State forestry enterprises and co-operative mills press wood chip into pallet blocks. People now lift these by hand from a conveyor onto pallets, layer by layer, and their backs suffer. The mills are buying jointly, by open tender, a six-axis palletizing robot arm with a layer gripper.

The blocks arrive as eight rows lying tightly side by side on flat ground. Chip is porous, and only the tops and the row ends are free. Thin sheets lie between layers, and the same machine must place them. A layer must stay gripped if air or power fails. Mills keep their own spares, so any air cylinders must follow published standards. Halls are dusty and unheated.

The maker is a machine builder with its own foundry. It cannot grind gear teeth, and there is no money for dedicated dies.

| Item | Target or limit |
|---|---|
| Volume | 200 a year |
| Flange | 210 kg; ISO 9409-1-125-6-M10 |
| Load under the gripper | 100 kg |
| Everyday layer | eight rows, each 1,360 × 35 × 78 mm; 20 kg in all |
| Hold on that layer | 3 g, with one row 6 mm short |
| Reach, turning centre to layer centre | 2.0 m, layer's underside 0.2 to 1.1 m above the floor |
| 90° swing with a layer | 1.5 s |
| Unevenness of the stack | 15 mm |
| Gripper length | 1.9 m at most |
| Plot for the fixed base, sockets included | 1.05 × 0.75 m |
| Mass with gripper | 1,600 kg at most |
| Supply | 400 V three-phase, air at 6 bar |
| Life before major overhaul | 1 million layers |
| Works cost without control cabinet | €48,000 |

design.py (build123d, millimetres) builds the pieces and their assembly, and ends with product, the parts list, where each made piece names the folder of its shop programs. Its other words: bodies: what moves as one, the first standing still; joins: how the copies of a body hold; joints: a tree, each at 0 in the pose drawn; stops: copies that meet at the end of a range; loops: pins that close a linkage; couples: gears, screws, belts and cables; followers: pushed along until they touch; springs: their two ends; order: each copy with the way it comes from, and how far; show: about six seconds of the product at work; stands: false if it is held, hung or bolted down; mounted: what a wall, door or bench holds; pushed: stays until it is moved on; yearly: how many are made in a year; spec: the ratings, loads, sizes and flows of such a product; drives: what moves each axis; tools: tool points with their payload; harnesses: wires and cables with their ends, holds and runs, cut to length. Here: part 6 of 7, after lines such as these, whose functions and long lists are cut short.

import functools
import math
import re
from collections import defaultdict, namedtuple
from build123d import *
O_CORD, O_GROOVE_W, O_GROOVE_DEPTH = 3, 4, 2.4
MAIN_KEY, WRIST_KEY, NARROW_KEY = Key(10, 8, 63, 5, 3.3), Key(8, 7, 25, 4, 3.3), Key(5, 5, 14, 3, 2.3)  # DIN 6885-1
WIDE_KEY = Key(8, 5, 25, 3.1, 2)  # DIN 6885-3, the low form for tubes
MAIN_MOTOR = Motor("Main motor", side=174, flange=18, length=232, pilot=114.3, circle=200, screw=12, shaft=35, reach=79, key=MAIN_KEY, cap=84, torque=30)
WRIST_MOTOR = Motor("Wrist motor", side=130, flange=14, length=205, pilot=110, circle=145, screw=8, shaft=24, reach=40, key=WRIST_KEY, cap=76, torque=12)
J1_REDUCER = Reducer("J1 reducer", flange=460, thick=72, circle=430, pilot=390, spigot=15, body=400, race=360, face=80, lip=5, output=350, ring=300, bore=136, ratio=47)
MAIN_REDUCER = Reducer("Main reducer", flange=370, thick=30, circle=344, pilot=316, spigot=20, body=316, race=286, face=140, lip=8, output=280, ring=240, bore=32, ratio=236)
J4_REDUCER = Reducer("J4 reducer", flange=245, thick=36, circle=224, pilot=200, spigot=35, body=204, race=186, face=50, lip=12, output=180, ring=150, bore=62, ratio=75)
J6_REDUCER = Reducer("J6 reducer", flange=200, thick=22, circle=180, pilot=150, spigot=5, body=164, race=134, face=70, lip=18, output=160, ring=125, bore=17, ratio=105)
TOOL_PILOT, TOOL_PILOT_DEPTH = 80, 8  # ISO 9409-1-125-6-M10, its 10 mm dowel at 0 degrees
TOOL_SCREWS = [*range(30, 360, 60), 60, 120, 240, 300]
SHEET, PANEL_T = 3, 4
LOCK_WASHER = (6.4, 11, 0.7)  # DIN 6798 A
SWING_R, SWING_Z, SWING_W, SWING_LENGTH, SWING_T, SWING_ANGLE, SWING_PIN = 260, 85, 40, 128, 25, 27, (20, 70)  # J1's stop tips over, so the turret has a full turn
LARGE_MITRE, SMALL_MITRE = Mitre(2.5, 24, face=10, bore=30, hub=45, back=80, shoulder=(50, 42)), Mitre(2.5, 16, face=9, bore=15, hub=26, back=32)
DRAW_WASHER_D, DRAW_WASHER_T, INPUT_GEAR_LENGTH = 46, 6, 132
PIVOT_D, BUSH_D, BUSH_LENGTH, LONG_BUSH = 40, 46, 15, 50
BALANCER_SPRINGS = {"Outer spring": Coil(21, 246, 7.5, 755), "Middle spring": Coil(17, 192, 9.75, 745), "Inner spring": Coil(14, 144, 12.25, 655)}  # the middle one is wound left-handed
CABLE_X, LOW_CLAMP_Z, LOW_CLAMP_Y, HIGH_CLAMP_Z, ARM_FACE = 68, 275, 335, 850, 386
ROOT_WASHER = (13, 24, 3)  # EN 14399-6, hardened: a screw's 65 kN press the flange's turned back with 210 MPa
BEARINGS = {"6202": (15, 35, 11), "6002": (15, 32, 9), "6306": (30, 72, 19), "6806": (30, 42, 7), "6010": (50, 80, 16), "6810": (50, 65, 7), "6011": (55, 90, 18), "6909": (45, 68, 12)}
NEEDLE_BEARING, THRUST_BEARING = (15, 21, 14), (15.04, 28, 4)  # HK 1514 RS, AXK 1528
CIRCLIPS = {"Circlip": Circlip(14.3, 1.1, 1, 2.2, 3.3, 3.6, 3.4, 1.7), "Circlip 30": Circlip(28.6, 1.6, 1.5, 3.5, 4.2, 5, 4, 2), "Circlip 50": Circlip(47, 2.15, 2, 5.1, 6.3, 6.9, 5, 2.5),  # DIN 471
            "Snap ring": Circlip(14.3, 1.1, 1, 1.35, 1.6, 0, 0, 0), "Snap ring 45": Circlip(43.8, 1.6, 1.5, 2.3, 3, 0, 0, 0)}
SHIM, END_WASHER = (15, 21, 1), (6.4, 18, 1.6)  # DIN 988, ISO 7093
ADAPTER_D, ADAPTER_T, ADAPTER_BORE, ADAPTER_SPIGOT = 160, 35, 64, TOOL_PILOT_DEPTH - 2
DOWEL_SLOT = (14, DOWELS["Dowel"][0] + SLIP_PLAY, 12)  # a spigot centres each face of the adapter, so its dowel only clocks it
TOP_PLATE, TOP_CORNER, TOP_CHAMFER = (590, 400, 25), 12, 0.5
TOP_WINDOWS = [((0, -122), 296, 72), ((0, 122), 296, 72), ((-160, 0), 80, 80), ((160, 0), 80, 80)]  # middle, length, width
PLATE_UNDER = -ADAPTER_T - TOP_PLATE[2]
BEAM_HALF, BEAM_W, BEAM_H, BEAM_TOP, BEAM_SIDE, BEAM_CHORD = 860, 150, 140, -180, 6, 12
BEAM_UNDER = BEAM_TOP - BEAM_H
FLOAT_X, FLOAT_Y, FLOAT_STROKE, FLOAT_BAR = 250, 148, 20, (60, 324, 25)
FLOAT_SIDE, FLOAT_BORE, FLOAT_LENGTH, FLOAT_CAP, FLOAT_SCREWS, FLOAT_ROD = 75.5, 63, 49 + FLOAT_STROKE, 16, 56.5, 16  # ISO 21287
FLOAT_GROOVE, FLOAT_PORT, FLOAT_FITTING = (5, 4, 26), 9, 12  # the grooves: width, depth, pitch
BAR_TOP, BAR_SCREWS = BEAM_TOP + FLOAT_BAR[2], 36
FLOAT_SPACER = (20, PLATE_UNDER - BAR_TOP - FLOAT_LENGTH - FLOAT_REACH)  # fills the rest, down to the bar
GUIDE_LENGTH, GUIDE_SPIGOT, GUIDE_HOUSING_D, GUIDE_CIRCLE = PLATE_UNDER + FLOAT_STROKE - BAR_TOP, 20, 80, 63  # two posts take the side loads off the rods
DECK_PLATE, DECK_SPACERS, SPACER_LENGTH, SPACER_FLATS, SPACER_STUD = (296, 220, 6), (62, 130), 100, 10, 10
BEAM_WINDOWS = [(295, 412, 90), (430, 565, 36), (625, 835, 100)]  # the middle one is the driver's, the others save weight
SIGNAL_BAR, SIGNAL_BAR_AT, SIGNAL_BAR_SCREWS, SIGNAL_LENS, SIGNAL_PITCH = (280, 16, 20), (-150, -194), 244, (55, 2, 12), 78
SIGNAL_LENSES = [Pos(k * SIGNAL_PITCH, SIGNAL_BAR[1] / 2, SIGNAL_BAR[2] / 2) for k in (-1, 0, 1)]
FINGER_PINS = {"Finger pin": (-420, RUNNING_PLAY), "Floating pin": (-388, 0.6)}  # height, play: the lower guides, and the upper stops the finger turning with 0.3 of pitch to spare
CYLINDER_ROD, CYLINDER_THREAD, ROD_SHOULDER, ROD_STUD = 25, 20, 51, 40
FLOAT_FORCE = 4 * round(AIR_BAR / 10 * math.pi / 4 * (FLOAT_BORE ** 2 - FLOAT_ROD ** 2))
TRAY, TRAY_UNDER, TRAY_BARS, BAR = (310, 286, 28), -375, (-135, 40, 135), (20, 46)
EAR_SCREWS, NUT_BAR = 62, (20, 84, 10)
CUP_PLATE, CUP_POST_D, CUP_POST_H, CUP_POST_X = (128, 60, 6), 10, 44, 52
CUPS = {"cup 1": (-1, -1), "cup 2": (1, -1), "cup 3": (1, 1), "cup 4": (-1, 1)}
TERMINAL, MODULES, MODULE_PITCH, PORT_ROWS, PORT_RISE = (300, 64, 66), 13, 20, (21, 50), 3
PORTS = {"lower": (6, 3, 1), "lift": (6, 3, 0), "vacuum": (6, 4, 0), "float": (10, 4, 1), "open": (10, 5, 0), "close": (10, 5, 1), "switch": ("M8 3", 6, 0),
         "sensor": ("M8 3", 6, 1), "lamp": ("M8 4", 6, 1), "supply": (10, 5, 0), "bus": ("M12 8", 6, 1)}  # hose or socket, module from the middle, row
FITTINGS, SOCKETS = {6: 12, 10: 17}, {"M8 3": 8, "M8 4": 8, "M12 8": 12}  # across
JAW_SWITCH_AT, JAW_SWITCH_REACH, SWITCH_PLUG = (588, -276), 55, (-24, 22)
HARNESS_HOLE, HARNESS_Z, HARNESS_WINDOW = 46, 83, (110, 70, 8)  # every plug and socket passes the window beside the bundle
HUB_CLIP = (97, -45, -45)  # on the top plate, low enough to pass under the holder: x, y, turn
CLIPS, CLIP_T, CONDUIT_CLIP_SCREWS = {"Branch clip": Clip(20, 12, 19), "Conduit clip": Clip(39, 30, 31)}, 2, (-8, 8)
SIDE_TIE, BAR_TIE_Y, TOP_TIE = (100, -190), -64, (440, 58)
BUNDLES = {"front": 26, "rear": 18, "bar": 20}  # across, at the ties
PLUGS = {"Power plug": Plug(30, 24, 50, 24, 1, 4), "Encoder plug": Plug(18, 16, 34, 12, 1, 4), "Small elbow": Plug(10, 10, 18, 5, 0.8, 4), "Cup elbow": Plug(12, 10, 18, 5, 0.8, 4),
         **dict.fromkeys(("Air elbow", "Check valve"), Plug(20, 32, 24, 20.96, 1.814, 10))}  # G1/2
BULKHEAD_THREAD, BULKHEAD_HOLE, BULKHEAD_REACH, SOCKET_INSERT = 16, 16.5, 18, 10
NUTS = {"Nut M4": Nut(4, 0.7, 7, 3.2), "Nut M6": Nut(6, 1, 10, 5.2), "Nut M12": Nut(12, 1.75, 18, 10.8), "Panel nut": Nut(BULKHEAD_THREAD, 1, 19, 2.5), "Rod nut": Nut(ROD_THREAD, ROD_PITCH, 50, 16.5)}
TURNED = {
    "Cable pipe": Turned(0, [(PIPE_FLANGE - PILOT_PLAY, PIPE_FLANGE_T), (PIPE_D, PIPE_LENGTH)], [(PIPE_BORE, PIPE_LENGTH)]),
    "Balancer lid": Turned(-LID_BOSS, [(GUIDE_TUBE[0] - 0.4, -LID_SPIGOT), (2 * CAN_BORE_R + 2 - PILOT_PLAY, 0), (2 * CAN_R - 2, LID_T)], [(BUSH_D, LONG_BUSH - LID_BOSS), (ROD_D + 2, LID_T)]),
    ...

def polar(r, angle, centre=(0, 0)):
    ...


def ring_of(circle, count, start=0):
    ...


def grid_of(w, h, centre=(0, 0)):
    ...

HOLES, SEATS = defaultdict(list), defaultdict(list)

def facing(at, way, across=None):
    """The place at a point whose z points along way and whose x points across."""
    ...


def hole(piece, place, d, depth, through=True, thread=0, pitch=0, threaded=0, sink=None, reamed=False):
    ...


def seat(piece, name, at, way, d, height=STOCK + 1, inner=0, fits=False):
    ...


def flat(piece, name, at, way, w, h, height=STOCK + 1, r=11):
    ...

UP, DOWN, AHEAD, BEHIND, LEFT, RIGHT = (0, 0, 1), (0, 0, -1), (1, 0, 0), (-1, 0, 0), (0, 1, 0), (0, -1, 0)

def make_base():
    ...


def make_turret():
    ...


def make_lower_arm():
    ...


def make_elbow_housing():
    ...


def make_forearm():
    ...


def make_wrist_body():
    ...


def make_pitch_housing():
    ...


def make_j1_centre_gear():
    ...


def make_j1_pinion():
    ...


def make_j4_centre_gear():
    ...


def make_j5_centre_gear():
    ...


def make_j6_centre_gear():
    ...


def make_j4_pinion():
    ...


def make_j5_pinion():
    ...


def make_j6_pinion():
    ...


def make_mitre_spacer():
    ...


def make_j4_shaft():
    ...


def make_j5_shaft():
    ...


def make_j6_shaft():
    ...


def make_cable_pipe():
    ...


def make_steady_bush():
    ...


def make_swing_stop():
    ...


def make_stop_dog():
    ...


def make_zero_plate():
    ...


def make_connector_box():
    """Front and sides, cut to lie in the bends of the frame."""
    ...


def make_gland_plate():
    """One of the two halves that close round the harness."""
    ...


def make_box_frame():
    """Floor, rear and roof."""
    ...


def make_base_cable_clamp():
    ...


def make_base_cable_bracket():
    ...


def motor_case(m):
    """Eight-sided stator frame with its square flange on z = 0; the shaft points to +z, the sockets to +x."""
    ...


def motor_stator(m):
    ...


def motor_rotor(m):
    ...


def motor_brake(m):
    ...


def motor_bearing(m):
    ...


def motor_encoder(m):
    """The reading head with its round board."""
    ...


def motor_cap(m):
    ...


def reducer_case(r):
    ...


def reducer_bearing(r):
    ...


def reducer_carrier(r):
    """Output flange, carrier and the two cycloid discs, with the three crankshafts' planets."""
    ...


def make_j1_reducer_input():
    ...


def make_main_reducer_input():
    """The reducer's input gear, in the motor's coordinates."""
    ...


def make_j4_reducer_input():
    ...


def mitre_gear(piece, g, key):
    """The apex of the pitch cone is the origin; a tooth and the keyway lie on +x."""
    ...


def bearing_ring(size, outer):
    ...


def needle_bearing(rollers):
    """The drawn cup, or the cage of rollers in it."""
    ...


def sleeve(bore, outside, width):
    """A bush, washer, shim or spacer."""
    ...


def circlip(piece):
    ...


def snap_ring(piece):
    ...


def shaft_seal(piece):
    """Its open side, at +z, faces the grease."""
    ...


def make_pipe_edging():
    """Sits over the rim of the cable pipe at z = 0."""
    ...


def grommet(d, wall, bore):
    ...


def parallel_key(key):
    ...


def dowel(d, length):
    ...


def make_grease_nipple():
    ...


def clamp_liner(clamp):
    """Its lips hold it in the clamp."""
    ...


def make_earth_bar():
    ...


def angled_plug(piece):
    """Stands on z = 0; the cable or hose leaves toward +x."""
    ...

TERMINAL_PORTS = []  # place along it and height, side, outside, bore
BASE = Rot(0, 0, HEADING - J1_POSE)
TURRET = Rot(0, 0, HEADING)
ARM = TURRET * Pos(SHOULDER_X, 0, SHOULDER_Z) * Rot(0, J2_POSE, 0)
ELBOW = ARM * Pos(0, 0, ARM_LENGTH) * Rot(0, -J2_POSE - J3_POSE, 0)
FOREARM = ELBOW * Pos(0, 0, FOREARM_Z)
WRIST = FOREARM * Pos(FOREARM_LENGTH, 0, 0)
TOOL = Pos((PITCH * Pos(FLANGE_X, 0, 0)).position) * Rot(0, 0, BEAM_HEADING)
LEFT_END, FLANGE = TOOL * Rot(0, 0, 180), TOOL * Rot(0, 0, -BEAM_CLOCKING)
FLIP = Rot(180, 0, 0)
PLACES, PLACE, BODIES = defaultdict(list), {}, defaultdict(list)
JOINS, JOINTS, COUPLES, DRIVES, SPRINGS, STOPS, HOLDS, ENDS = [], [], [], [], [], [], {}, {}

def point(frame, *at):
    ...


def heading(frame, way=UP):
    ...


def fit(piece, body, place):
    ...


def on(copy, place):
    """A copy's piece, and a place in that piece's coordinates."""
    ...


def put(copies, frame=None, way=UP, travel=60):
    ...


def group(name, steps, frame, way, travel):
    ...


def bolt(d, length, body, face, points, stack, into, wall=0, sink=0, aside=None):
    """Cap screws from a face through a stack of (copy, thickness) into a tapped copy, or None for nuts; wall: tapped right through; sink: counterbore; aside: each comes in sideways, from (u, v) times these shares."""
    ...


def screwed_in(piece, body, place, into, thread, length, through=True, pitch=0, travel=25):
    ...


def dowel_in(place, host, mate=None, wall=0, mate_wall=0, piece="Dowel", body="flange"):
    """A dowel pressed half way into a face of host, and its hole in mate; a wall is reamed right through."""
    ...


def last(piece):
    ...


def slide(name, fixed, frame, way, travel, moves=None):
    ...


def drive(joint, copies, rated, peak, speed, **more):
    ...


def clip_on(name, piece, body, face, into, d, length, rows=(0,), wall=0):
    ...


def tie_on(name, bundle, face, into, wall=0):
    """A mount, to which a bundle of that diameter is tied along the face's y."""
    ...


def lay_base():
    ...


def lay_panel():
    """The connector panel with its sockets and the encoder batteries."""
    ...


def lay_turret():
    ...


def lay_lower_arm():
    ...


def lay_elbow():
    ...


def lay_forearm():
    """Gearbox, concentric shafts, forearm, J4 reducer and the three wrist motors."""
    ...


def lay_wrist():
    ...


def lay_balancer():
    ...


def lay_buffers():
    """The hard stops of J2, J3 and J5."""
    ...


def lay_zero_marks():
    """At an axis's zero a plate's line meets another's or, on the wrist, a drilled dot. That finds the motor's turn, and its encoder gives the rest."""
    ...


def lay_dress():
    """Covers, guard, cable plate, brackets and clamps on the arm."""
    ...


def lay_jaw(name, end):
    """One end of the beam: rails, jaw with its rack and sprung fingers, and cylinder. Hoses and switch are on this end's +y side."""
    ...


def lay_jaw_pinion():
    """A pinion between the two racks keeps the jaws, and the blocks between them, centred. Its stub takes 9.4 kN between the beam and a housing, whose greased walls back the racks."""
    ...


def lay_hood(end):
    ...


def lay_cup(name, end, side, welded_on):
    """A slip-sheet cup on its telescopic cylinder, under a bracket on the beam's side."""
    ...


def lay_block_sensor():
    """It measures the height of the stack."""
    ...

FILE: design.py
def lay_float(side, end, top):
    """A bar across the beam, with two cylinders and a guide. Gives its steps, and those of the screws that hang it under the top plate."""
    foot, thick = end * Pos(FLOAT_X, 0, BEAM_TOP), FLOAT_BAR[2]
    bar, post = fit("Float bar", "gripper", foot), fit("Guide post", "gripper", foot * Pos(0, 0, thick))
    guide = end * Pos(FLOAT_X, 0, PLATE_UNDER - LONG_BUSH)
    housing, bush = fit("Guide housing", "flange", guide), fit("Long bush", "flange", guide)  # the post lines it up before its screws are tightened
    JOINS.extend([[post, bar, "press"], [bush, housing, "press"]])
    above = end * Pos(FLOAT_X, 0, -ADAPTER_T)
    hole(*on(bar, PLACE[post]), GUIDE_SPIGOT, thick, reamed=True)
    hole(*on("Beam-1", foot), GUIDE_SPIGOT, BEAM_CHORD, reamed=True)
    seat("Top plate", "way for the post", on(top, above * Pos(0, 0, -TOP_PLATE[2] - 0.5))[1].position, UP, PIVOT_D + 2, TOP_PLATE[2] + 0.5)
    built = put(bar) + put(post, foot, UP, 40)
    hanging = bolt(8, 30, "flange", above, ring_of(GUIDE_CIRCLE, 4, 45), [(top, TOP_PLATE[2])], housing, sink=9)
    for y in (-FLOAT_Y, FLOAT_Y):
        place = end * facing((FLOAT_X, y, PLATE_UNDER), DOWN, BEHIND)
        unit = [fit("Float cylinder", "flange", place), fit("Float piston", "gripper", place)]
        spacer = fit("Float spacer", "gripper", foot * Pos(0, y, thick))
        built += put(spacer, foot, UP, 20) + put(unit, foot, UP, 20)
        built += bolt(10, 40, "gripper", foot * Pos(0, y, 0) * FLIP, [(0, 0)], [(bar, thick), (spacer, FLOAT_SPACER[1])], unit[1], sink=14)
        hanging += bolt(8, 30, "flange", above, grid_of(FLOAT_SCREWS, FLOAT_SCREWS, (0, y)), [(top, TOP_PLATE[2])], unit[0], sink=9)
        at = on("Beam-1", place)[1].position
        cup = next(name for name, (u, v) in CUPS.items() if u * at.X > 0 and v * at.Y > 0)
        ENDS[cup + " float"] = {"on": unit[0], "by": "fitting", "at": point(place, FLOAT_SIDE / 2 + FLOAT_FITTING, 0, FLOAT_LENGTH - FLOAT_PORT), "out": heading(place, AHEAD)}
    steps = group(side + " float", built, foot, UP, 30)
    for x in (-BAR_SCREWS / 2, BAR_SCREWS / 2):
        nuts = fit("Nut bar", "gripper", foot * Pos(x, 0, -BEAM_CHORD - NUT_BAR[2]))  # comes in through the beam's window
        steps.append({"put": [nuts], "path": [[(BEAM_WINDOWS[0][1] - FLOAT_X - x - 30) * w for w in heading(end, AHEAD)], [0, 0, BEAM_H]]})
        steps += bolt(8, 55, "gripper", foot * Pos(x, 0, thick), ring_of(EAR_SCREWS, 2, 90), [(bar, thick), ("Beam-1", BEAM_CHORD)], nuts, NUT_BAR[2])
    return steps + group(side + " guide", put(housing) + put(bush, guide), foot, UP, 80), hanging


def lay_top_plate(top):
    """The flange's ten screws pass through top plate and adapter."""
    adapter, circle, thick = fit("Tool adapter", "flange", FLANGE), J6_REDUCER.ring / 2, TOP_PLATE[2]
    long, wide, deep = DOWEL_SLOT
    for z, way in ((-deep, UP), (deep - ADAPTER_T, DOWN)):
        flat("Tool adapter", "dowel slot", (circle, 0, z), way, long, wide, deep, wide / 2)
    for middle, w, h in TOP_WINDOWS:
        flat("Top plate", "window", (*middle, -0.5), UP, w, h, thick + 0.5, 20)
    seat("Top plate", "register", (0, 0, -0.5), UP, TOOL_PILOT, thick + 0.5, fits=True)
    built = put(top) + dowel_in(FLANGE * Pos(circle, 0, -ADAPTER_T), top, wall=thick) + put(adapter, TOOL, UP, 20)
    built += clip_on("hub", "Conduit clip", "flange", TOOL * Pos(*HUB_CLIP[:2], -ADAPTER_T) * Rot(0, 0, HUB_CLIP[2]), top, 5, 10, CONDUIT_CLIP_SCREWS)
    screws = bolt(10, 60, "flange", FLANGE * Pos(0, 0, PLATE_UNDER) * FLIP, [polar(circle, angle) for angle in TOOL_SCREWS], [(top, thick), (adapter, ADAPTER_T)], "J6 reducer carrier-1", sink=11)
    return group("top plate", built, TOOL, DOWN, 20) + screws


def lay_signal_bar(top):
    """Its three lamps show air, grip and vacuum."""
    place, (long, _, high) = TOOL * facing((*SIGNAL_BAR_AT, PLATE_UNDER), DOWN), SIGNAL_BAR
    unit = [fit("Signal bar", "flange", place)] + [fit("Signal lens", "flange", place * lens) for lens in SIGNAL_LENSES]
    ENDS["signal lamp"] = {"on": unit[0], "by": "lead", "at": point(place, -long / 2, 0, high / 2), "out": heading(place, BEHIND), "after": unit[0]}
    return put(unit, TOOL, RIGHT, 30) + bolt(4, 25, "flange", place * Pos(0, 0, high), ring_of(SIGNAL_BAR_SCREWS, 2), [(unit[0], high)], top, sink=4)


def lay_ties():
    """The hoses run in tied bundles along the beam's upper edges; the jaws' go on over the float bars."""
    steps, (x, z) = [], SIDE_TIE
    for edge, out in (("front", RIGHT), ("rear", LEFT)):
        for name, k in (("left", -1), ("middle", 0), ("right", 1)):
            steps += tie_on(f"{edge} {name} tie", BUNDLES[edge], TOOL * facing((k * x, out[1] * BEAM_W / 2, z), out, DOWN), "Beam-1", BEAM_SIDE)
    for side, end, k, bar in (("left", LEFT_END, -1, "Float bar-1"), ("right", TOOL, 1, "Float bar-2")):
        steps += tie_on(side + " bar tie", BUNDLES["bar"], TOOL * facing((k * FLOAT_X, BAR_TIE_Y, BAR_TOP), UP, RIGHT), bar)
        steps += tie_on(side + " jaw tie", BUNDLES["bar"], end * facing((*TOP_TIE, BEAM_TOP), UP, RIGHT), "Beam-1", BEAM_CHORD)
    return steps


def lay_gripper():
    beam, terminal, top = fit("Beam", "gripper", TOOL), fit("Valve terminal", "gripper", TOOL * Pos(0, 0, BEAM_TOP)), fit("Top plate", "flange", TOOL * Pos(0, 0, PLATE_UNDER))
    slide("float", "flange", TOOL * Pos(FLOAT_X, 0, PLATE_UNDER), DOWN, (0, FLOAT_STROKE), "gripper")
    STOPS.extend({"joint": "float", "at": at, "between": ["Float piston-1", "Float cylinder-1"]} for at in (0, FLOAT_STROKE))
    drive("float", ["Float cylinder-1", "Float piston-1"], FLOAT_FORCE, FLOAT_FORCE, 50)  # one axis: the four cylinders pull together, from one regulator
    steps = put(beam) + lay_jaw("right jaw", TOOL) + lay_jaw("left jaw", LEFT_END) + lay_jaw_pinion()
    sensor_bracket, sensor = lay_block_sensor()
    for name, (x, y) in CUPS.items():
        steps += lay_cup(name, TOOL * Rot(0, 0, 90 - 90 * x), x * y, sensor_bracket if name == "cup 3" else [])
    steps += sensor + put(terminal, TOOL) + bolt(5, 20, "gripper", PLACE[terminal] * Pos(0, 0, 10), grid_of(TERMINAL[0] - 16, 40), [(terminal, 10)], beam, BEAM_CHORD)

    tray, tray_screws = fit("Centre tray", "gripper", TOOL * Pos(0, 0, TRAY_UNDER)), []
    for x in TRAY_BARS:
        bar = fit("Tray bar", "gripper", TOOL * Pos(x, 0, BEAM_UNDER - BAR[1]))
        steps += put(bar, TOOL, DOWN) + bolt(8, 45, "gripper", PLACE[bar] * FLIP, ring_of(100, 2, 90), [(bar, BAR[1])], beam, BEAM_CHORD, sink=13)
        for way in (LEFT, RIGHT):
            tray_screws += bolt(8, 16, "gripper", TOOL * facing((x, way[1] * TRAY[1] / 2, TRAY_UNDER + 19), way), [(0, 0)], [(tray, SHEET)], bar)
    steps += put(tray, TOOL, DOWN) + tray_screws
    (left, left_screws), (right, right_screws) = lay_float("left", LEFT_END, top), lay_float("right", TOOL, top)
    steps += left + right
    deck, screws = fit("Deck plate", "gripper", TOOL * Pos(0, 0, BEAM_TOP + SPACER_LENGTH)), []  # it roofs the valves
    for at in grid_of(*DECK_SPACERS):
        steps += screwed_in("Deck spacer", "gripper", TOOL * Pos(*at, BEAM_TOP), beam, 6, BEAM_CHORD)
        screws += bolt(6, 16, "gripper", PLACE[deck] * Pos(0, 0, DECK_PLATE[2]), [at], [(deck, DECK_PLATE[2])], last("Deck spacer"))
    steps += lay_ties() + lay_hood(TOOL) + lay_hood(LEFT_END) + put(deck, TOOL) + screws

    return lay_top_plate(top) + group("gripper", steps, TOOL, DOWN, 40) + left_screws + right_screws + lay_signal_bar(top)


ORDER = lay_base() + lay_turret() + lay_lower_arm() + lay_elbow() + lay_forearm() + lay_wrist() + lay_buffers() + lay_zero_marks() + lay_dress() + lay_balancer() + lay_panel() + lay_gripper()


# ================================================================ wiring
# Supplies, all from the controller's cabinet, whose two-channel stop circuit cuts the amplifiers and lets the brakes fall:
#   motors    3 x 400 V from six servo amplifiers: J1-J3 13 A (40 A peak), J4-J6 6 A (20 A peak)   power socket, three wires each
#   brakes    90 V DC, 0.5 A each, from the amplifier's brake outputs                               power socket, two wires each
#   encoders  5 V, 0.3 A each, with a serial pair to the axis card                                  signal socket, two screened pairs each
#   back-up   6 V from four D cells in the connector panel, through the case's 0.5 A fuse           a screened pair to each encoder
#   earth     from each socket's leading PE contact and from the panel's stud to the base; from the base's earth bar to each motor's PE contact
#   screens   all that runs beside the phases is screened and insulated for 600 V; the screens are clamped to the shells of the plugs and of the signal socket
#   clamp     24 V, 1.5 A and fieldbus to the valve terminal, which drives the valves and reads     signal socket, tool cable
#             its pressure switch, the block sensor and the jaw switches (left: open, right: shut empty), and lights the signal bar
#   air       6 bar from the union in the panel; check valves on the cylinders keep the jaws shut   one hose to the valve terminal
EARTH_WIRE = "4 mm2 flex green-yellow"
AXES = ("J1", "J2", "J3", "J4", "J5", "J6")
MOTOR_PINS = {"U": 1, "V": 2, "PE": "PE", "brake +": 4, "brake -": 5, "W": 6}  # M23 power insert, 5 + PE: its third place is the leading earth contact, on the shell
BATTERY_CORES = [(1, "BAT+", "red"), (2, "BAT-", "black")]
TOOL_CORES = [[net, str(k), str(k), colour, amps] for k, (net, colour, amps) in enumerate(
    [("+24V", "brown", 0.5), ("0V", "blue", 0.5), ("+24V valves", "red", 1), ("0V valves", "black", 1), ("BUS A", "green", 0.05), ("BUS B", "yellow", 0.05)], 1)]
CUT_LENGTHS = {
    "signal > base": 200, "air in > base": 220, "power > base": 218, "battery > battery splice": 70, "battery splice > base": 165, "earth bar > base": 245,
    "power > power earth": 255, "signal > signal earth": 255, "base > pipe": 840, "pipe > deck outer": 310, "deck outer > deck inner": 121, "deck inner > shoulder": 155,
    "shoulder > J1 power": 245, "shoulder > J1 encoder": 330, "shoulder > J2 power": 520, "shoulder > J2 encoder": 610, "pipe > turret": 162, "turret > arm low": 695,
    "arm low > arm high": 588, "arm high > elbow": 695, "elbow > motors": 350, "motors > J3 power": 490, "motors > J3 encoder": 510, "motors > J4 power": 360,
    "motors > J4 encoder": 280, "motors > J5 power": 400, "motors > J5 encoder": 325, "motors > J6 power": 380, "motors > J6 encoder": 295, "elbow > air inside": 570,
    "elbow > tool inside": 560, "air outside > anchor": 505, "tool outside > anchor": 370, "anchor > wrist": 1420, "wrist > holder": 755, "holder > hub": 1480,
    "hub > supply": 610, "hub > bus": 530, "cup lower port > middle tie": 120, "cup lift port > middle tie": 110, "cup vacuum port > middle tie": 125, "cup float port > middle tie": 140,
    "jaw open port > middle tie": 145, "jaw close port > middle tie": 155, "jaw switch port > middle tie": 140, "block sensor port > middle tie": 150, "signal lamp port > middle tie": 150,
    "middle tie > tie": 100, "tie > cup float": 172, "tie > cup lower": 340, "tie > cup lift": 285, "tie > cup vacuum": 420, "tie > bar tie": 168, "bar tie > left jaw tie": 194,
    "bar tie > right jaw tie": 245, "bar tie > signal lamp": 230, "jaw tie > jaw open": 180, "jaw tie > jaw close": 360, "jaw tie > jaw switch": 225, "jaw tie > block sensor": 390,
    "jaw open pilot > jaw close pilot": 150, "earth stud > panel earth": 310}


def run(start, end, frame=None, *way, **more):
    first, second = (re.sub(r"front |rear |left |right |(?<=cup )\d ", "", name) for name in (start, end))  # the four cups are alike, and so are the two jaws
    length = CUT_LENGTHS.get(f"{first} > {end}") or CUT_LENGTHS[f"{first} > {second}"]
    return {"via": [start, length, *[point(frame, *at) for at in way], end], **more}


def breakout(name, frame, at, along):
    HOLDS[name] = {"at": point(frame, *at), "along": heading(frame, along)}


def harness(name, runs, cables, wires=(), **more):
    named = [stop for r in runs for stop in (r["via"][0], r["via"][-1])]
    return {"name": name, "ends": {n: ENDS[n] for n in named if n in ENDS}, "holds": {n: HOLDS[n] for n in named if n in HOLDS}, "runs": runs, "cables": cables, "wires": list(wires), **more}


def hose(start, end, d, wall=1, colour="black"):
    return {"kind": f"PU hose {d}x{d - 2 * wall:g} {colour}", "colour": colour, "d": d, "from": start, "to": end}


def tool_cable(start, end):
    return {"kind": "6x0.34 screened robot cable", "d": 6.5, "from": start, "to": end, "cores": TOOL_CORES}


def screened_pair(start, end, mm2, cores):
    return {"kind": f"2x{mm2} screened robot cable, twisted pair, ETFE 600 V", "d": 4, "from": start, "to": end, "cores": [[net, str(a), str(b), *rest] for net, a, b, *rest in cores]}


def port(name, use, half, side):
    """A connection on a long side of the valve terminal: a fitting for a hose, or a socket."""
    size, module, row = PORTS[use]
    x, z = half * module * MODULE_PITCH, PORT_ROWS[row]
    by, outside, bore = (size, SOCKETS[size], SOCKETS[size] - 2) if size in SOCKETS else ("fitting", FITTINGS[size], size)
    TERMINAL_PORTS.append(((x, z), side, outside, bore))
    ENDS[name] = {"on": "Valve terminal-1", "by": by, "at": point(TOOL, x, side * (TERMINAL[1] / 2 + PORT_RISE), BEAM_TOP + z), "out": heading(TOOL, (0, side, 0)), "keyed": "labels"}
    return name

def arm_harness():
    """J1 twists the 370 mm that lie on its axis by 490 degrees a metre. So nothing thick is jacketed: single wires, good for 820, and 4 mm pairs, good for 500, lie loose and greased in the sleeve.
    The hose has a thick wall, which that twist shears by 4%, a sixth of what would kink it, and in which 6 bar give 1.4 MPa."""
    breakout("shoulder", TURRET, (-100, -20, 465), UP)
    ENDS["battery splice"] = {"by": "splice", "at": point(BASE, -503, 70, 170), "along": heading(BASE, RIGHT)}
    breakout("motors", ELBOW, (-100, 65, 175), BEHIND)
    sleeve = "grey sleeve"
    runs = [run(end, "base") for end in ("signal", "air in")] + [
        run("power", "base", cover="ties"),
        run("battery", "battery splice"),
        run("battery splice", "base", cover="sleeve"),
        run("earth bar", "base", BASE, (-405, -100, 95), (-475, -55, 75), cover="ties"),
        run("power", "power earth", BASE, (-470, -115, 165), (-415, -100, 215)),
        run("signal", "signal earth", BASE, (-470, 100, 150), (-415, 95, 215)),
        run("base", "pipe", BASE, (-300, 0, 76), (-150, 0, 72), (-45, 0, 105), (0, 0, 200), (0, 0, 360), (0, 40, 455), cover=sleeve),
        run("pipe", "deck outer", TURRET, (-8, 240, 462), (-45, 285, 415), (-92, 250, 380), cover=sleeve),
        run("deck outer", "deck inner", cover=sleeve),
        run("deck inner", "shoulder", TURRET, (-100, 5, 395), cover=sleeve),
        run("shoulder", "J1 power", TURRET, (-118, -25, 530), (-130, -45, 610), cover="sleeve"),
        run("shoulder", "J1 encoder", TURRET, (-95, -25, 540), (-85, -40, 670), cover="sleeve"),
        run("shoulder", "J2 power", TURRET, (-60, -28, 525), (50, -50, 535), (108, -110, 535), (150, -210, 542), cover="sleeve"),
        run("shoulder", "J2 encoder", TURRET, (-65, -28, 540), (50, -50, 560), (108, -110, 575), (150, -260, 595), cover="sleeve"),
        run("pipe", "turret", cover=sleeve),
        run("turret", "arm low", TURRET, (120, 410, 505), (230, 435, 585), (325, 415, 680), (395, 380, 790), cover=sleeve + " 50"),
        run("arm low", "arm high", ARM, (CABLE_X, 353, 450), (CABLE_X, 356, 590), (CABLE_X, 366, 690), cover=sleeve),
        run("arm high", "elbow", ELBOW, (50, 425, -80), (140, 440, 90), (215, 380, 205), cover=sleeve),
        run("elbow", "motors", ELBOW, (110, 172, 228), (30, 105, 190), cover=sleeve),
        run("motors", "J3 power", ELBOW, (-190, 30, 110), (-170, -90, -70), cover="sleeve"),
        run("motors", "J3 encoder", ELBOW, (-180, 10, 120), (-160, -150, -30), cover="sleeve"),
        run("motors", "J4 power", ELBOW, (-205, 75, 240), (-195, 75, 370), cover="sleeve"),
        run("motors", "J4 encoder", ELBOW, (-180, 58, 230), (-180, 58, 330), cover="sleeve"),
        run("motors", "J5 power", ELBOW, (-205, 10, 210), (-190, -140, 285), cover="sleeve"),
        run("motors", "J5 encoder", ELBOW, (-180, 20, 215), (-180, -100, 285), cover="sleeve"),
        run("motors", "J6 power", ELBOW, (-205, 0, 165), (-190, -145, 150), cover="sleeve"),
        run("motors", "J6 encoder", ELBOW, (-180, 15, 180), (-180, -100, 165), cover="sleeve"),
        run("elbow", "air inside", ELBOW, (122, 172, 232), (100, 130, 215), (105, 45, 140), (98, 35, 40), (140, 35, -15)),
        run("elbow", "tool inside", ELBOW, (112, 176, 232), (88, 130, 212), (95, 25, 140), (98, -20, 35), (140, -35, -15), cover="sleeve")]
    cables = [hose("air in", "air inside", 10, 1.75)]
    wires = [["PE", f"{socket}.PE", f"{socket} earth.1", EARTH_WIRE] for socket in ("power", "signal")]
    wires += [[net, f"battery.{pin}", f"battery splice.{pin}", f"0.5 mm2 flex 600 V {colour}", 0.06] for pin, net, colour in BATTERY_CORES]
    for k, axis in enumerate(AXES):
        (size, amps), encoder = (4, 13) if k < 3 else (1.5, 6), f"{axis} encoder"
        power = [("U", size, "brown", amps), ("V", size, "black", amps), ("W", size, "grey", amps), ("brake +", 0.5, "red", 0.5), ("brake -", 0.5, "white", 0.5)]
        wires += [[f"{axis} {net}", f"power.{5 * k + pin}", f"{axis} power.{MOTOR_PINS[net]}", f"{mm2} mm2 flex 600 V {colour}", load] for pin, (net, mm2, colour, load) in enumerate(power, 1)]
        wires.append(["PE", f"earth bar.{k + 1}", f"{axis} power.{MOTOR_PINS['PE']}", f"{size} mm2 flex 600 V green-yellow", 0])
        cables += [screened_pair("signal", encoder, 0.34, [[f"{axis} {net}", 4 * k + pin, pin, colour, 0.3] for pin, net, colour in ((1, "+5V", "red"), (2, "0V", "black"))]),
                   screened_pair("signal", encoder, 0.14, [[f"{axis} {net}", 4 * k + pin, pin, colour, 0.02] for pin, net, colour in ((3, "data A", "green"), (4, "data B", "yellow"))]),
                   screened_pair("battery splice", encoder, 0.14, [[net, pin, 4 + pin, colour, 0.01] for pin, net, colour in BATTERY_CORES])]
    for first, mm2 in ((0, 0.34), (2, 0.34), (4, 0.14)):
        cables.append(screened_pair("signal", "tool inside", mm2, [[net, 24 + int(pin), *rest] for net, pin, *rest in TOOL_CORES[first:first + 2]]))
    ENDS["tool inside"]["fitted_in_place"] = True
    return harness("Arm", runs, cables, wires, after=last("Cable clamp"))


def tool_harness():
    """J4 winds its loop round the forearm. J5's loop swings beside the wrist cover. J6's lies on the top plate like a clock spring, and winds round the adapter."""
    conduit = "conduit 29"
    runs = [run("air outside", "anchor", ELBOW, (385, 10, -30), (385, -110, -70), (290, -152, -85)),
            run("tool outside", "anchor", ELBOW, (385, -60, -20), (365, -135, -50), (280, -152, -60)),
            run("anchor", "wrist", FOREARM, (230, -175, 25), (270, -235, 200), (385, -305, 340), (565, -335, 400), (750, -290, 360), (880, -180, 275), (960, -30, 185), cover=conduit),
            run("wrist", "holder", WRIST, (-270, 145, 115), (-270, 225, 60), (-270, 285, -15), (-245, 310, -105), (-185, 285, -185), (-110, 235, -220), (-25, 190, -220), cover=conduit),
            run("holder", "hub", TOOL, (-65, -172, 42), (-195, -110, 55), (-275, 15, 55), (-275, 160, 45), (-200, 285, 30), (-65, 340, 15), (75, 310, 0), (170, 200, -10), (175, 60, -13), cover=conduit),
            run("hub", port("supply", "supply", 1, 1), TOOL, (62, -90, -18), (74, -134, -40), (120, -142, -72), (172, -105, -92), (188, -30, -120), (188, 60, -150), (155, 120, -159), (105, 95, -159)),
            run("hub", port("bus", "bus", 1, 1), TOOL, (68, -90, -18), (80, -124, -40), (120, -130, -70), (165, -95, -84), (175, -20, -95), (185, 70, -105), (170, 140, -122), (125, 135, -130))]
    return harness("Tool", runs, [hose("air outside", "supply", 10), tool_cable("tool outside", "bus")])


def beam_harness(edge, y):
    """The hoses and leads along one edge of the beam. Each leaves the far half of the valve terminal, which gives it room to turn into the bundle."""
    middle, runs, cables = edge + " middle tie", [], []
    for side, x, end in (("left", -1, LEFT_END), ("right", 1, TOOL)):
        def way(*points):
            return TOOL, *[(x * u, y * v, z) for u, v, z in points]
        cup, jaw, tie = next(name for name, at in CUPS.items() if at == (x, y)), side + " jaw", f"{edge} {side} tie"
        users = [f"{cup} {use}" for use in ("lower", "lift", "vacuum", "float")]
        runs += [run(middle, tie, cover="ties"),
                 run(tie, cup + " float"),
                 run(tie, cup + " lower", *way((200, 125, -198), (275, 180, -208), (335, 174, -195))),
                 run(tie, cup + " lift", *way((190, 140, -205), (240, 180, -222), (285, 168, -232))),
                 run(tie, cup + " vacuum", *way((160, 130, -205), (180, 205, -255), (255, 200, -290)))]
        if edge == "front":
            users += [jaw + " open", jaw + " close", jaw + " switch", "signal lamp" if x < 0 else "block sensor"]
            runs += [run(tie, side + " bar tie", *way((175, 84, -160)), cover="ties"),
                     run(side + " bar tie", jaw + " tie", cover="ties"),
                     run(jaw + " tie", jaw + " open", end, (535, 78, -148)),
                     run(jaw + " tie", jaw + " close", end, (530, 80, -164), (620, 88, -162), (715, 88, -142)),
                     run(jaw + " tie", jaw + " switch", end, (520, 92, -168), (575, 102, -190)),
                     run(side + " bar tie", users[-1], *way((300, 72, -118), (316, 120, -85), (318, 175, -72))) if x < 0 else
                     run(jaw + " tie", users[-1], end, (480, 95, -175), (470, 170, -235), (420, 205, -300), (375, 190, -370))]
        for user in users:
            use = user.split()[-1]
            size = PORTS[use][0]
            runs.append(run(port(user + " port", use, -x, y), middle))
            cables.append(lead(user, size) if size in SOCKETS else hose(user + " port", user, size, colour="black" if user.startswith(jaw) else "white"))
    return harness("Beam " + edge, runs, cables, after=last("Tie mount"))


def lead(name, socket):
    nets = {1: "+24V", 3: "0V", 2: name} if socket == "M8 3" else {1: "air lamp", 2: "grip lamp", 3: "0V", 4: "vacuum lamp"}
    colours = ("brown", "blue", "black") if socket == "M8 3" else ("brown", "white", "blue", "black")
    return {"kind": f"{len(nets)}x0.25 flex cable", "d": 4.5, "from": name + " port", "to": name, "cores": [[net, str(pin), str(pin), colour, 0.05] for (pin, net), colour in zip(nets.items(), colours)]}


def pilot_harness(jaw):
    ends = jaw + " open pilot", jaw + " close pilot"
    return harness("Pilot " + jaw, [run(*ends)], [hose(*ends, 4, colour="white")])


HARNESSES = [arm_harness(), tool_harness(), beam_harness("front", -1), beam_harness("rear", 1), pilot_harness("left jaw"), pilot_harness("right jaw"),
             harness("Earth", [run("earth stud", "panel earth", BASE, (-520, -170, 150), (-450, -165, 215), (-395, -148, 210))], [], [["PE", "earth stud.1", "panel earth.1", EARTH_WIRE]], after=last("Cable clamp"))]


# ================================================================ parts list
YELLOW, BLACK, GREY = "#dcb90f paint", "#17181a paint", "#c4c8c2 paint"
ALUMINIUM, LIGHT_SHEET, STEEL = "aluminium 6061-T6", "aluminium 5052-H32", "mild steel S235"
MADE = {
    ("ductile iron", "#2b2d30 paint"): ["Base"],
    ("ductile iron", YELLOW): ["Turret", "Lower arm", "Elbow housing", "Wrist body", "Pitch housing", "Balancer can"],
    ("aluminium A356", YELLOW): ["Forearm"],
    ("case-hardening steel 16MnCr5", "steel"): ["J1 centre gear", "J1 pinion", "J4 centre gear", "J5 centre gear", "J6 centre gear", "J4 pinion", "J5 pinion", "J6 pinion", "Cross gear", "Jaw pinion"],
    ("steel C45", "steel"): ["J4 shaft", "J5 shaft", "Mitre spacer", "Cartridge", "Balancer piston"],
    ("hardened shaft steel", "steel"): ["J6 shaft", "Cross shaft"],
    ("alloy steel 42CrMo4", "chrome"): ["Balancer rod", "Guide post", *FINGER_PINS],
    ("steel C45", "blackened steel"): ["Trunnion", "Rod pin", "Rod eye", "Jaw rack", "Pinion stub", "Swing stop", "Stop dog"],
    (STEEL, "blackened steel"): ["Cable pipe"],
    (STEEL, "steel"): ["Guide tube"],
    (STEEL, YELLOW): ["Balancer lid", "Balancer cover", "Turret cover", "Web cover", "Cable plate", "Outlet plate", "Base cable clamp", "Cable clamp", "Loop clamp", "Elbow cable bracket"],
    (ALUMINIUM, YELLOW): ["Wrist cover", "Cheek cover"],
    (STEEL, BLACK): ["Motor guard", "Turret cable bracket", "Pipe cable bracket", "Core cover"],
    ("stainless steel 304", "stainless steel"): ["Zero plate"],
    (STEEL, "#2b2d30 paint"): ["Connector box", "Box frame", "Connector panel"],
    (STEEL, GREY): ["Jaw plate", "Jaw back", "Jaw gusset"],
    (LIGHT_SHEET, GREY): ["Open hood"],
    (LIGHT_SHEET, "aluminium"): ["Cup bracket", "Cup bracket ear", "Centre tray", "Sensor bracket"],
    (STEEL, "zinc steel"): ["Base cable bracket", "Conduit bracket", "Nut bar", "Gland plate"],
    ("steel C45", "zinc steel"): ["Finger", "Float spacer"],
    (ALUMINIUM, "aluminium"): ["Tool adapter", "Top plate", "Deck plate", "Float bar", "Guide housing", "Conduit holder", "End plate", "Beam stay", "Jaw driver", "Cylinder mount", "Tray bar", "Lift plate", "Cup plate", "Cup post", "Pinion housing"],
    ("aluminium 6063-T6", "aluminium"): ["Beam"],
    ("rubber NBR", "black rubber"): ["Cheek gasket", "Panel gasket", "Neck pad"],
    ("PTFE", "white plastic"): ["Steady bush"],
    ("spring steel", "steel"): [*BALANCER_SPRINGS, "Finger spring"],
}
BOUGHT = {  # what is ordered: its parts with finish and grams
    "AC servo motor 400 V 5.5 kW 30 Nm 4000 rpm with brake and absolute encoder": {
        "Main motor": (BLACK, 4600), "Main motor bearing": ("steel", 400), "Main motor stator": ("copper", 9500), "Main motor rotor": ("steel", 6500), "Main motor brake": ("steel", 3000), "Main motor encoder": ("dark green plastic", 250), "Main motor cap": ("#c22032 plastic", 350)},
    "AC servo motor 400 V 2.5 kW 12 Nm 4000 rpm with brake and absolute encoder": {
        "Wrist motor": (BLACK, 2160), "Wrist motor bearing": ("steel", 220), "Wrist motor stator": ("copper", 4500), "Wrist motor rotor": ("steel", 2900), "Wrist motor brake": ("steel", 1500), "Wrist motor encoder": ("dark green plastic", 250), "Wrist motor cap": ("#c22032 plastic", 250)},
    "sealed hollow cycloidal reducer 4900 Nm": {"J1 reducer case": (BLACK, 32000), "J1 reducer carrier": ("steel", 50000), "J1 reducer bearing": ("steel", 2000), "J1 reducer input": ("steel", 5000)},
    "sealed cycloidal reducer 6100 Nm": {"Main reducer case": (BLACK, 17500), "Main reducer carrier": ("steel", 35400), "Main reducer bearing": ("steel", 1000), "Main reducer input": ("steel", 1100)},
    "sealed hollow cycloidal reducer 1600 Nm": {"J4 reducer case": (BLACK, 6000), "J4 reducer carrier": ("blackened steel", 9900), "J4 reducer bearing": ("steel", 280), "J4 reducer input": ("steel", 520)},
    "sealed cycloidal reducer 1400 Nm": {"J5 reducer case": (BLACK, 4000), "J5 reducer carrier": ("blackened steel", 10500), "J5 reducer bearing": ("steel", 280), "J5 reducer input": ("steel", 760)},
    "sealed cycloidal reducer 780 Nm with ISO 9409-1-125 flange": {"J6 reducer case": (BLACK, 4500), "J6 reducer carrier": ("blackened steel", 7000), "J6 reducer bearing": ("steel", 110), "J6 reducer input": ("steel", 160)},
    "mitre gear m2.5 z24, hardened and lapped, hub ground k5 and grooved": {"Large mitre gear": ("steel", 460)},
    "mitre gear m2.5 z16, hardened and lapped": {"Small mitre gear": ("steel", 70)},
    "sealed drawn-cup needle bearing HK 1514 RS": {"Needle bearing": ("steel", 7), "Needle rollers": ("steel", 5)},
    "needle thrust bearing AXK 1528 with two AS washers": {"Thrust bearing": ("steel", 10)},
    "snap ring for a 15 shaft": {"Snap ring": ("blackened steel", 0.5)},
    "snap ring for a 45 shaft": {"Snap ring 45": ("blackened steel", 3.8)},
    "graphite-plugged bronze bush 40 x 46 x 50": {"Long bush": ("bronze", 175)},
    "graphite-plugged bronze bush 40 x 46 x 15": {"Short bush": ("bronze", 53)},
    "steel-backed PTFE-lined guide bush 10 x 14 x 45": {"Finger bush": ("zinc steel", 26)},
    "steel-backed PTFE-lined bush 16 x 18 x 25": {"Pinion bush": ("zinc steel", 10)},
    "shaft end washer 9 x 46 x 6": {"Draw washer": ("blackened steel", 75)},
    "serrated lock washer DIN 6798 A M6": {"Earth lock washer": ("zinc steel", 0.35)},
    "washer ISO 7093 M6": {"End washer": ("zinc steel", 3)},
    "hardened washer EN 14399-6 M12, 13 x 24 x 3": {"Root washer": ("blackened steel", 7.5)},
    "thin nut ISO 8675 M33 x 2": {"Rod nut": ("blackened steel", 170)},
    "thin panel nut M16x1, hexagon 19, 2.5 thick, brass": {"Panel nut": ("brass", 3)},
    "shim ring DIN 988 15 x 21 x 1": {"Shim": ("steel", 1)},
    "shaft circlip DIN 471 15 x 1, groove 14.3 x 1.1": {"Circlip": ("blackened steel", 1)},
    "shaft circlip DIN 471 30 x 1.5, groove 28.6 x 1.6": {"Circlip 30": ("blackened steel", 3.2)},
    "shaft circlip DIN 471 50 x 2, groove 47 x 2.15": {"Circlip 50": ("blackened steel", 9.8)},
    "parallel key DIN 6885-3 8 x 5 x 25": {"Key 8x25": ("steel", 7)},
    "parallel key DIN 6885 5 x 5 x 14": {"Key 5x14": ("steel", 3)},
    "shaft seal NBR 90 x 110 x 12": {"Pipe seal": ("black rubber", 83)},
    "shaft seal NBR 55 x 72 x 8": {"J4 shaft seal": ("black rubber", 22)},
    "shaft seal NBR 35 x 62 x 7": {"J5 shaft seal": ("black rubber", 22)},
    "shaft seal NBR 50 x 65 x 7": {"Cheek seal": ("black rubber", 16)},
    "PTFE-bronze guide strip 9.7 x 1.5": {"Guide ring": ("brown plastic", 36)},
    "rubber edging ring for a 90 x 5 pipe": {"Pipe edging": ("black rubber", 15)},
    "rubber sleeve grommet 16 x 12, for a 16 mm wall": {"Grommet": ("black rubber", 3)},
    "slit rubber grommet 46 x 38, for a 3 mm wall": {"Harness grommet": ("black rubber", 7)},
    "grease nipple DIN 71412 M6": {"Grease nipple": ("zinc steel", 4)},
    "rubber stop buffer 50 x 10 M10": {"Stop buffer": ("black rubber", 45)},
    "rubber stop buffer 30 x 10 M10": {"Small buffer": ("black rubber", 22)},
    "slit rubber clamp insert 42 x 42": {"Base cable clamp liner": ("black rubber", 48)},
    "slit rubber clamp insert 34 x 34": {"Cable clamp liner": ("black rubber", 30)},
    "slit rubber clamp insert 56 x 56": {"Loop clamp liner": ("black rubber", 70)},
    f"hexagon spacer M6 x {SPACER_LENGTH}, male and female": {"Deck spacer": ("zinc steel", 66)},
    "brass earth bar 10 x 10, six screw terminals": {"Earth bar": ("brass", 60)},
    "heavy-duty bulkhead socket 16 B, screwed-in insert of 40 contacts and leading PE, 16 A, 500 V": {"Panel socket": ("grey paint", 260)},
    "battery case for four D cells, with 0.5 A fuse and 4.8 tabs": {"Battery case": ("black plastic", 160), "Battery cap": ("black plastic", 50)},
    "alkaline D cell LR20 1.5 V": {"Cell": ("dark blue paint", 140)},
    "bulkhead hose union M16": {"Air union": ("brass", 40)},
    "M12 bulkhead feed-through, 8 poles": {"Tool socket": ("zinc steel", 35)},
    "angled M23 power plug, 5 + PE, 630 V": {"Power plug": ("black plastic", 150)},
    "angled M17 encoder plug, 8 poles, with screen clamp": {"Encoder plug": ("black plastic", 50)},
    "banjo elbow G1/2, 10 mm tube, with M5 branch": {"Air elbow": ("black plastic", 50)},
    "pilot-operated check valve G1/2, 10 mm tube, M5 pilot port": {"Check valve": ("aluminium", 90)},
    "push-in elbow M5, 4 mm tube": {"Small elbow": ("black plastic", 5)},
    "push-in elbow M5, 6 mm tube": {"Cup elbow": ("black plastic", 6)},
    "linear guide size 20": {"Rail": ("steel", 660), "Carriage": ("steel", 300)},
    "pneumatic cylinder ISO 15552 100 x 80": {"Clamp cylinder": ("aluminium", 3230), "Clamp piston": ("chrome", 1310)},
    "pneumatic compact cylinder ISO 21287 63 x 20, with 10 mm push-in fitting and vent": {"Float cylinder": ("aluminium", 720), "Float piston": ("chrome", 200)},
    "pneumatic telescopic cylinder, two stages 32 and 20, stroke 140, double-acting, non-rotating": {"Lift cylinder": ("aluminium", 260), "Lift sleeve": ("chrome", 80), "Lift piston": ("chrome", 65)},
    "bellows suction cup 84 with M12 spigot": {"Suction cup": ("#2f8a4c rubber", 70)},
    "valve terminal 24 V with fieldbus, inputs, outputs, pressure switch, regulator, throttles and vacuum ejectors": {"Valve terminal": ("#202226 plastic", 2000)},
    "conduit clamp 40": {"Conduit clamp": ("black plastic", 70)},
    "steel P-clip 39 x 30, black": {"Conduit clip": ("blackened steel", 60)},
    "rubber-lined steel P-clip 20": {"Branch clip": ("zinc steel", 9)},
    "screw-on cable tie mount": {"Tie mount": ("black plastic", 1)},
    "LED signal bar 24 V 3 W, three segments, with lead": {"Signal bar": ("black plastic", 110), "Signal lens": ("white plastic", 2)},
    "inductive proximity switch M12 24 V, 4 mm range, with angled lead": {"Jaw switch": ("black plastic", 30)},
    "photoelectric distance sensor 24 V": {"Block sensor": ("black plastic", 45)},
}
STANDARD = {"Lock nut": "ISO7040 M8", "Nut M4": "ISO4032 M4", "Nut M6": "ISO4032 M6", "Nut M12": "ISO4032 M12", "Dowel": "ISO2338 10x20", "Rack dowel": "ISO2338 6x16", "Swing pin": "ISO2338 20x70"}
STUDS = {  # male threads of bought parts: diameter, pitch, from, to along z
    "Grease nipple": (6, 1, 0, -5.5), "Stop buffer": (10, 1.5, 0, -10), "Small buffer": (10, 1.5, 0, -10), "Deck spacer": (6, 1, 0, -SPACER_STUD), "Air union": (BULKHEAD_THREAD, 1, 0, -BULKHEAD_REACH), "Tool socket": (BULKHEAD_THREAD, 1, 0, -BULKHEAD_REACH),
    **{piece: (plug.thread, plug.pitch, 0, -plug.stud) for piece, plug in PLUGS.items()},
    "Suction cup": (12, 1, 0, CUP_PLATE[2]), "Jaw switch": (12, 1, 0, -JAW_SWITCH_REACH), "Clamp piston": (CYLINDER_THREAD, 1.5, ROD_SHOULDER, ROD_SHOULDER + ROD_STUD)}
SEALED_BEARINGS = ("6806", "6010", "6011")
for size, (bore, outside, width) in BEARINGS.items():
    grams = 0.0044 * (outside ** 2 - bore ** 2) * width
    BOUGHT[f"deep-groove ball bearing {size}{'-2RS' * (size in SEALED_BEARINGS)}, {bore} x {outside} x {width}"] = {f"Bearing {size} {ring}": ("steel", round(share * grams)) for ring, share in (("inner", 0.3), ("outer", 0.7))}


def folder(piece):
    return piece.lower().replace(" ", "_")


def threads(piece):
    listed = [(False, h.thread, h.pitch, point(h.place), point(h.place, 0, 0, -h.threaded)) for h in HOLES[piece] if h.thread]
    along_z = list(TURNED[piece].threads) if piece in TURNED else [(True, *STUDS[piece])] if piece in STUDS else []
    if piece in NUTS and piece not in STANDARD:
        along_z = [(False, NUTS[piece].thread, NUTS[piece].pitch, 0, NUTS[piece].thick)]
    listed += [(male, d, pitch, [0, 0, start], [0, 0, end]) for male, d, pitch, start, end in along_z]
    return {"threads": [dict(zip(("male", "d", "pitch", "from", "to"), thread)) for thread in listed]} if listed else {}


def parts_list():
    pieces = {piece: {"folder": folder(piece), "material": material, "finish": finish} for (material, finish), names in MADE.items() for piece in names}
    for name, parts in BOUGHT.items():
        pieces |= {piece: {"bought": name, "finish": finish, "grams": grams} | ({"material": "rubber"} if "rubber" in finish else {}) for piece, (finish, grams) in parts.items()}
    for piece in PLACES:
        family, _, size = piece.rpartition(" ")
        standard = STANDARD.get(piece) or {"Screw": f"ISO4762 {size}", "Bright screw": f"ISO4762 {size}", "Set screw": f"ISO4026 {size}", "O-ring": f"ORING {size}x{O_CORD}"}.get(family)
        if standard:
            pieces[piece] = {"bought": standard} | ({"finish": "zinc steel"} if family in ("Bright screw", "Lock", "Nut") else {})
    for piece in CIRCLIPS:
        pieces[piece] |= {"material": "spring steel", "flexible": True}
    pieces["Guide ring"] |= {"material": "PTFE", "flexible": True}
    return {piece: entry | threads(piece) for piece, entry in pieces.items()}


if __name__ == "__main__":
    assembly = Compound(children=[
        *[place * make_base() for place in PLACES["Base"]],  # Base
        *[place * make_cable_pipe() for place in PLACES["Cable pipe"]],  # Cable pipe
        *[place * make_connector_box() for place in PLACES["Connector box"]],  # Connector box
        *[place * make_box_frame() for place in PLACES["Box frame"]],  # Box frame
        *[place * make_gland_plate() for place in PLACES["Gland plate"]],  # Gland plate
        *[place * make_earth_bar() for place in PLACES["Earth bar"]],  # Earth bar
        *[place * grommet(HARNESS_HOLE, SHEET, HARNESS_HOLE - 8) for place in PLACES["Harness grommet"]],  # Harness grommet
        *[place * sleeve(*LOCK_WASHER) for place in PLACES["Earth lock washer"]],  # Earth lock washer
        *[place * make_base_cable_bracket() for place in PLACES["Base cable bracket"]],  # Base cable bracket
        *[place * make_base_cable_clamp() for place in PLACES["Base cable clamp"]],  # Base cable clamp
        *[place * clamp_liner("Base cable clamp") for place in PLACES["Base cable clamp liner"]],  # Base cable clamp liner
        *[place * make_turret() for place in PLACES["Turret"]],  # Turret
        *[place * reducer_case(J1_REDUCER) for place in PLACES["J1 reducer case"]],  # J1 reducer case
        *[place * reducer_carrier(J1_REDUCER) for place in PLACES["J1 reducer carrier"]],  # J1 reducer carrier
        *[place * reducer_bearing(J1_REDUCER) for place in PLACES["J1 reducer bearing"]],  # J1 reducer bearing
        *[place * make_j1_reducer_input() for place in PLACES["J1 reducer input"]],  # J1 reducer input
        *[place * make_j1_centre_gear() for place in PLACES["J1 centre gear"]],  # J1 centre gear
        *[place * shaft_seal("Pipe seal") for place in PLACES["Pipe seal"]],  # Pipe seal
        *[place * make_swing_stop() for place in PLACES["Swing stop"]],  # Swing stop
        *[place * dowel(*SWING_PIN) for place in PLACES["Swing pin"]],  # Swing pin
        *[place * make_stop_dog() for place in PLACES["Stop dog"]],  # Stop dog
        *[place * make_zero_plate() for place in PLACES["Zero plate"]],  # Zero plate
        *[place * make_pipe_edging() for place in PLACES["Pipe edging"]],  # Pipe edging
        *[place * motor_case(MAIN_MOTOR) for place in PLACES["Main motor"]],  # Main motor
        *[place * motor_rotor(MAIN_MOTOR) for place in PLACES["Main motor rotor"]],  # Main motor rotor
        *[place * motor_stator(MAIN_MOTOR) for place in PLACES["Main motor stator"]],  # Main motor stator
        *[place * motor_brake(MAIN_MOTOR) for place in PLACES["Main motor brake"]],  # Main motor brake
        *[place * motor_encoder(MAIN_MOTOR) for place in PLACES["Main motor encoder"]],  # Main motor encoder
        *[place * motor_cap(MAIN_MOTOR) for place in PLACES["Main motor cap"]],  # Main motor cap
        *[place * motor_bearing(MAIN_MOTOR) for place in PLACES["Main motor bearing"]],  # Main motor bearing
        *[place * angled_plug("Power plug") for place in PLACES["Power plug"]],  # Power plug
        *[place * angled_plug("Encoder plug") for place in PLACES["Encoder plug"]],  # Encoder plug
        *[place * make_j1_pinion() for place in PLACES["J1 pinion"]],  # J1 pinion
        *[place * sleeve(9, DRAW_WASHER_D, DRAW_WASHER_T) for place in PLACES["Draw washer"]],  # Draw washer
        *[place * bearing_ring("6011", outer=False) for place in PLACES["Bearing 6011 inner"]],  # Bearing 6011 inner
        *[place * bearing_ring("6011", outer=True) for place in PLACES["Bearing 6011 outer"]],  # Bearing 6011 outer
        *[place * make_grease_nipple() for place in PLACES["Grease nipple"]],  # Grease nipple
        *[place * reducer_case(MAIN_REDUCER) for place in PLACES["Main reducer case"]],  # Main reducer case
        *[place * reducer_carrier(MAIN_REDUCER) for place in PLACES["Main reducer carrier"]],  # Main reducer carrier
        *[place * reducer_bearing(MAIN_REDUCER) for place in PLACES["Main reducer bearing"]],  # Main reducer bearing
        *[place * make_main_reducer_input() for place in PLACES["Main reducer input"]],  # Main reducer input
        *[place * make_lower_arm() for place in PLACES["Lower arm"]],  # Lower arm
        *[place * make_elbow_housing() for place in PLACES["Elbow housing"]],  # Elbow housing
        *[place * make_forearm() for place in PLACES["Forearm"]],  # Forearm
        *[place * sleeve(*ROOT_WASHER) for place in PLACES["Root washer"]],  # Root washer
        *[place * make_j4_shaft() for place in PLACES["J4 shaft"]],  # J4 shaft
        *[place * make_j5_shaft() for place in PLACES["J5 shaft"]],  # J5 shaft
        *[place * make_j6_shaft() for place in PLACES["J6 shaft"]],  # J6 shaft
        *[place * bearing_ring("6010", outer=False) for place in PLACES["Bearing 6010 inner"]],  # Bearing 6010 inner
        *[place * bearing_ring("6010", outer=True) for place in PLACES["Bearing 6010 outer"]],  # Bearing 6010 outer
        *[place * sleeve(*END_WASHER) for place in PLACES["End washer"]],  # End washer
        *[place * parallel_key(WIDE_KEY) for place in PLACES["Key 8x25"]],  # Key 8x25
        *[place * shaft_seal("J4 shaft seal") for place in PLACES["J4 shaft seal"]],  # J4 shaft seal
        *[place * circlip("Circlip 50") for place in PLACES["Circlip 50"]],  # Circlip 50
        *[place * make_j4_centre_gear() for place in PLACES["J4 centre gear"]],  # J4 centre gear
        *[place * snap_ring("Snap ring") for place in PLACES["Snap ring"]],  # Snap ring
        *[place * make_steady_bush() for place in PLACES["Steady bush"]],  # Steady bush
        *[place * needle_bearing(rollers=False) for place in PLACES["Needle bearing"]],  # Needle bearing
        *[place * needle_bearing(rollers=True) for place in PLACES["Needle rollers"]],  # Needle rollers
        *[place * bearing_ring("6806", outer=False) for place in PLACES["Bearing 6806 inner"]],  # Bearing 6806 inner
        *[place * bearing_ring("6806", outer=True) for place in PLACES["Bearing 6806 outer"]],  # Bearing 6806 outer
        *[place * make_j5_centre_gear() for place in PLACES["J5 centre gear"]],  # J5 centre gear
        *[place * sleeve(*THRUST_BEARING) for place in PLACES["Thrust bearing"]],  # Thrust bearing
        *[place * circlip("Circlip") for place in PLACES["Circlip"]],  # Circlip
        *[place * make_j6_centre_gear() for place in PLACES["J6 centre gear"]],  # J6 centre gear
        *[place * parallel_key(NARROW_KEY) for place in PLACES["Key 5x14"]],  # Key 5x14
        *[place * sleeve(*SHIM) for place in PLACES["Shim"]],  # Shim
        *[place * bearing_ring("6202", outer=False) for place in PLACES["Bearing 6202 inner"]],  # Bearing 6202 inner
        *[place * bearing_ring("6202", outer=True) for place in PLACES["Bearing 6202 outer"]],  # Bearing 6202 outer
        *[place * motor_case(WRIST_MOTOR) for place in PLACES["Wrist motor"]],  # Wrist motor
        *[place * motor_rotor(WRIST_MOTOR) for place in PLACES["Wrist motor rotor"]],  # Wrist motor rotor
        *[place * motor_stator(WRIST_MOTOR) for place in PLACES["Wrist motor stator"]],  # Wrist motor stator
        *[place * motor_brake(WRIST_MOTOR) for place in PLACES["Wrist motor brake"]],  # Wrist motor brake
        *[place * motor_encoder(WRIST_MOTOR) for place in PLACES["Wrist motor encoder"]],  # Wrist motor encoder
        *[place * motor_cap(WRIST_MOTOR) for place in PLACES["Wrist motor cap"]],  # Wrist motor cap
        *[place * motor_bearing(WRIST_MOTOR) for place in PLACES["Wrist motor bearing"]],  # Wrist motor bearing
        *[place * make_j6_pinion() for place in PLACES["J6 pinion"]],  # J6 pinion
        *[place * make_j5_pinion() for place in PLACES["J5 pinion"]],  # J5 pinion
        *[place * make_j4_pinion() for place in PLACES["J4 pinion"]],  # J4 pinion
        *[place * reducer_case(J4_REDUCER) for place in PLACES["J4 reducer case"]],  # J4 reducer case
        *[place * reducer_carrier(J4_REDUCER) for place in PLACES["J4 reducer carrier"]],  # J4 reducer carrier
        *[place * reducer_bearing(J4_REDUCER) for place in PLACES["J4 reducer bearing"]],  # J4 reducer bearing
        *[place * make_j4_reducer_input() for place in PLACES["J4 reducer input"]],  # J4 reducer input
        *[place * shaft_seal("J5 shaft seal") for place in PLACES["J5 shaft seal"]],  # J5 shaft seal
        *[place * bearing_ring("6306", outer=False) for place in PLACES["Bearing 6306 inner"]],  # Bearing 6306 inner
        *[place * bearing_ring("6306", outer=True) for place in PLACES["Bearing 6306 outer"]],  # Bearing 6306 outer
        *[place * circlip("Circlip 30") for place in PLACES["Circlip 30"]],  # Circlip 30
        *[place * mitre_gear("Large mitre gear", LARGE_MITRE, WIDE_KEY) for place in PLACES["Large mitre gear"]],  # Large mitre gear
        *[place * bearing_ring("6909", outer=False) for place in PLACES["Bearing 6909 inner"]],  # Bearing 6909 inner
        *[place * bearing_ring("6909", outer=True) for place in PLACES["Bearing 6909 outer"]],  # Bearing 6909 outer
        *[place * snap_ring("Snap ring 45") for place in PLACES["Snap ring 45"]],  # Snap ring 45
        *[place * make_mitre_spacer() for place in PLACES["Mitre spacer"]],  # Mitre spacer
        *[place * mitre_gear("Small mitre gear", SMALL_MITRE, NARROW_KEY) for place in PLACES["Small mitre gear"]],  # Small mitre gear
        *[place * make_wrist_body() for place in PLACES["Wrist body"]],  # Wrist body
        *[place * make_pitch_housing() for place in PLACES["Pitch housing"]],  # Pitch housing
        *[place * bearing_ring("6810", outer=False) for place in PLACES["Bearing 6810 inner"]],  # Bearing 6810 inner
        *[place * bearing_ring("6810", outer=True) for place in PLACES["Bearing 6810 outer"]],  # Bearing 6810 outer
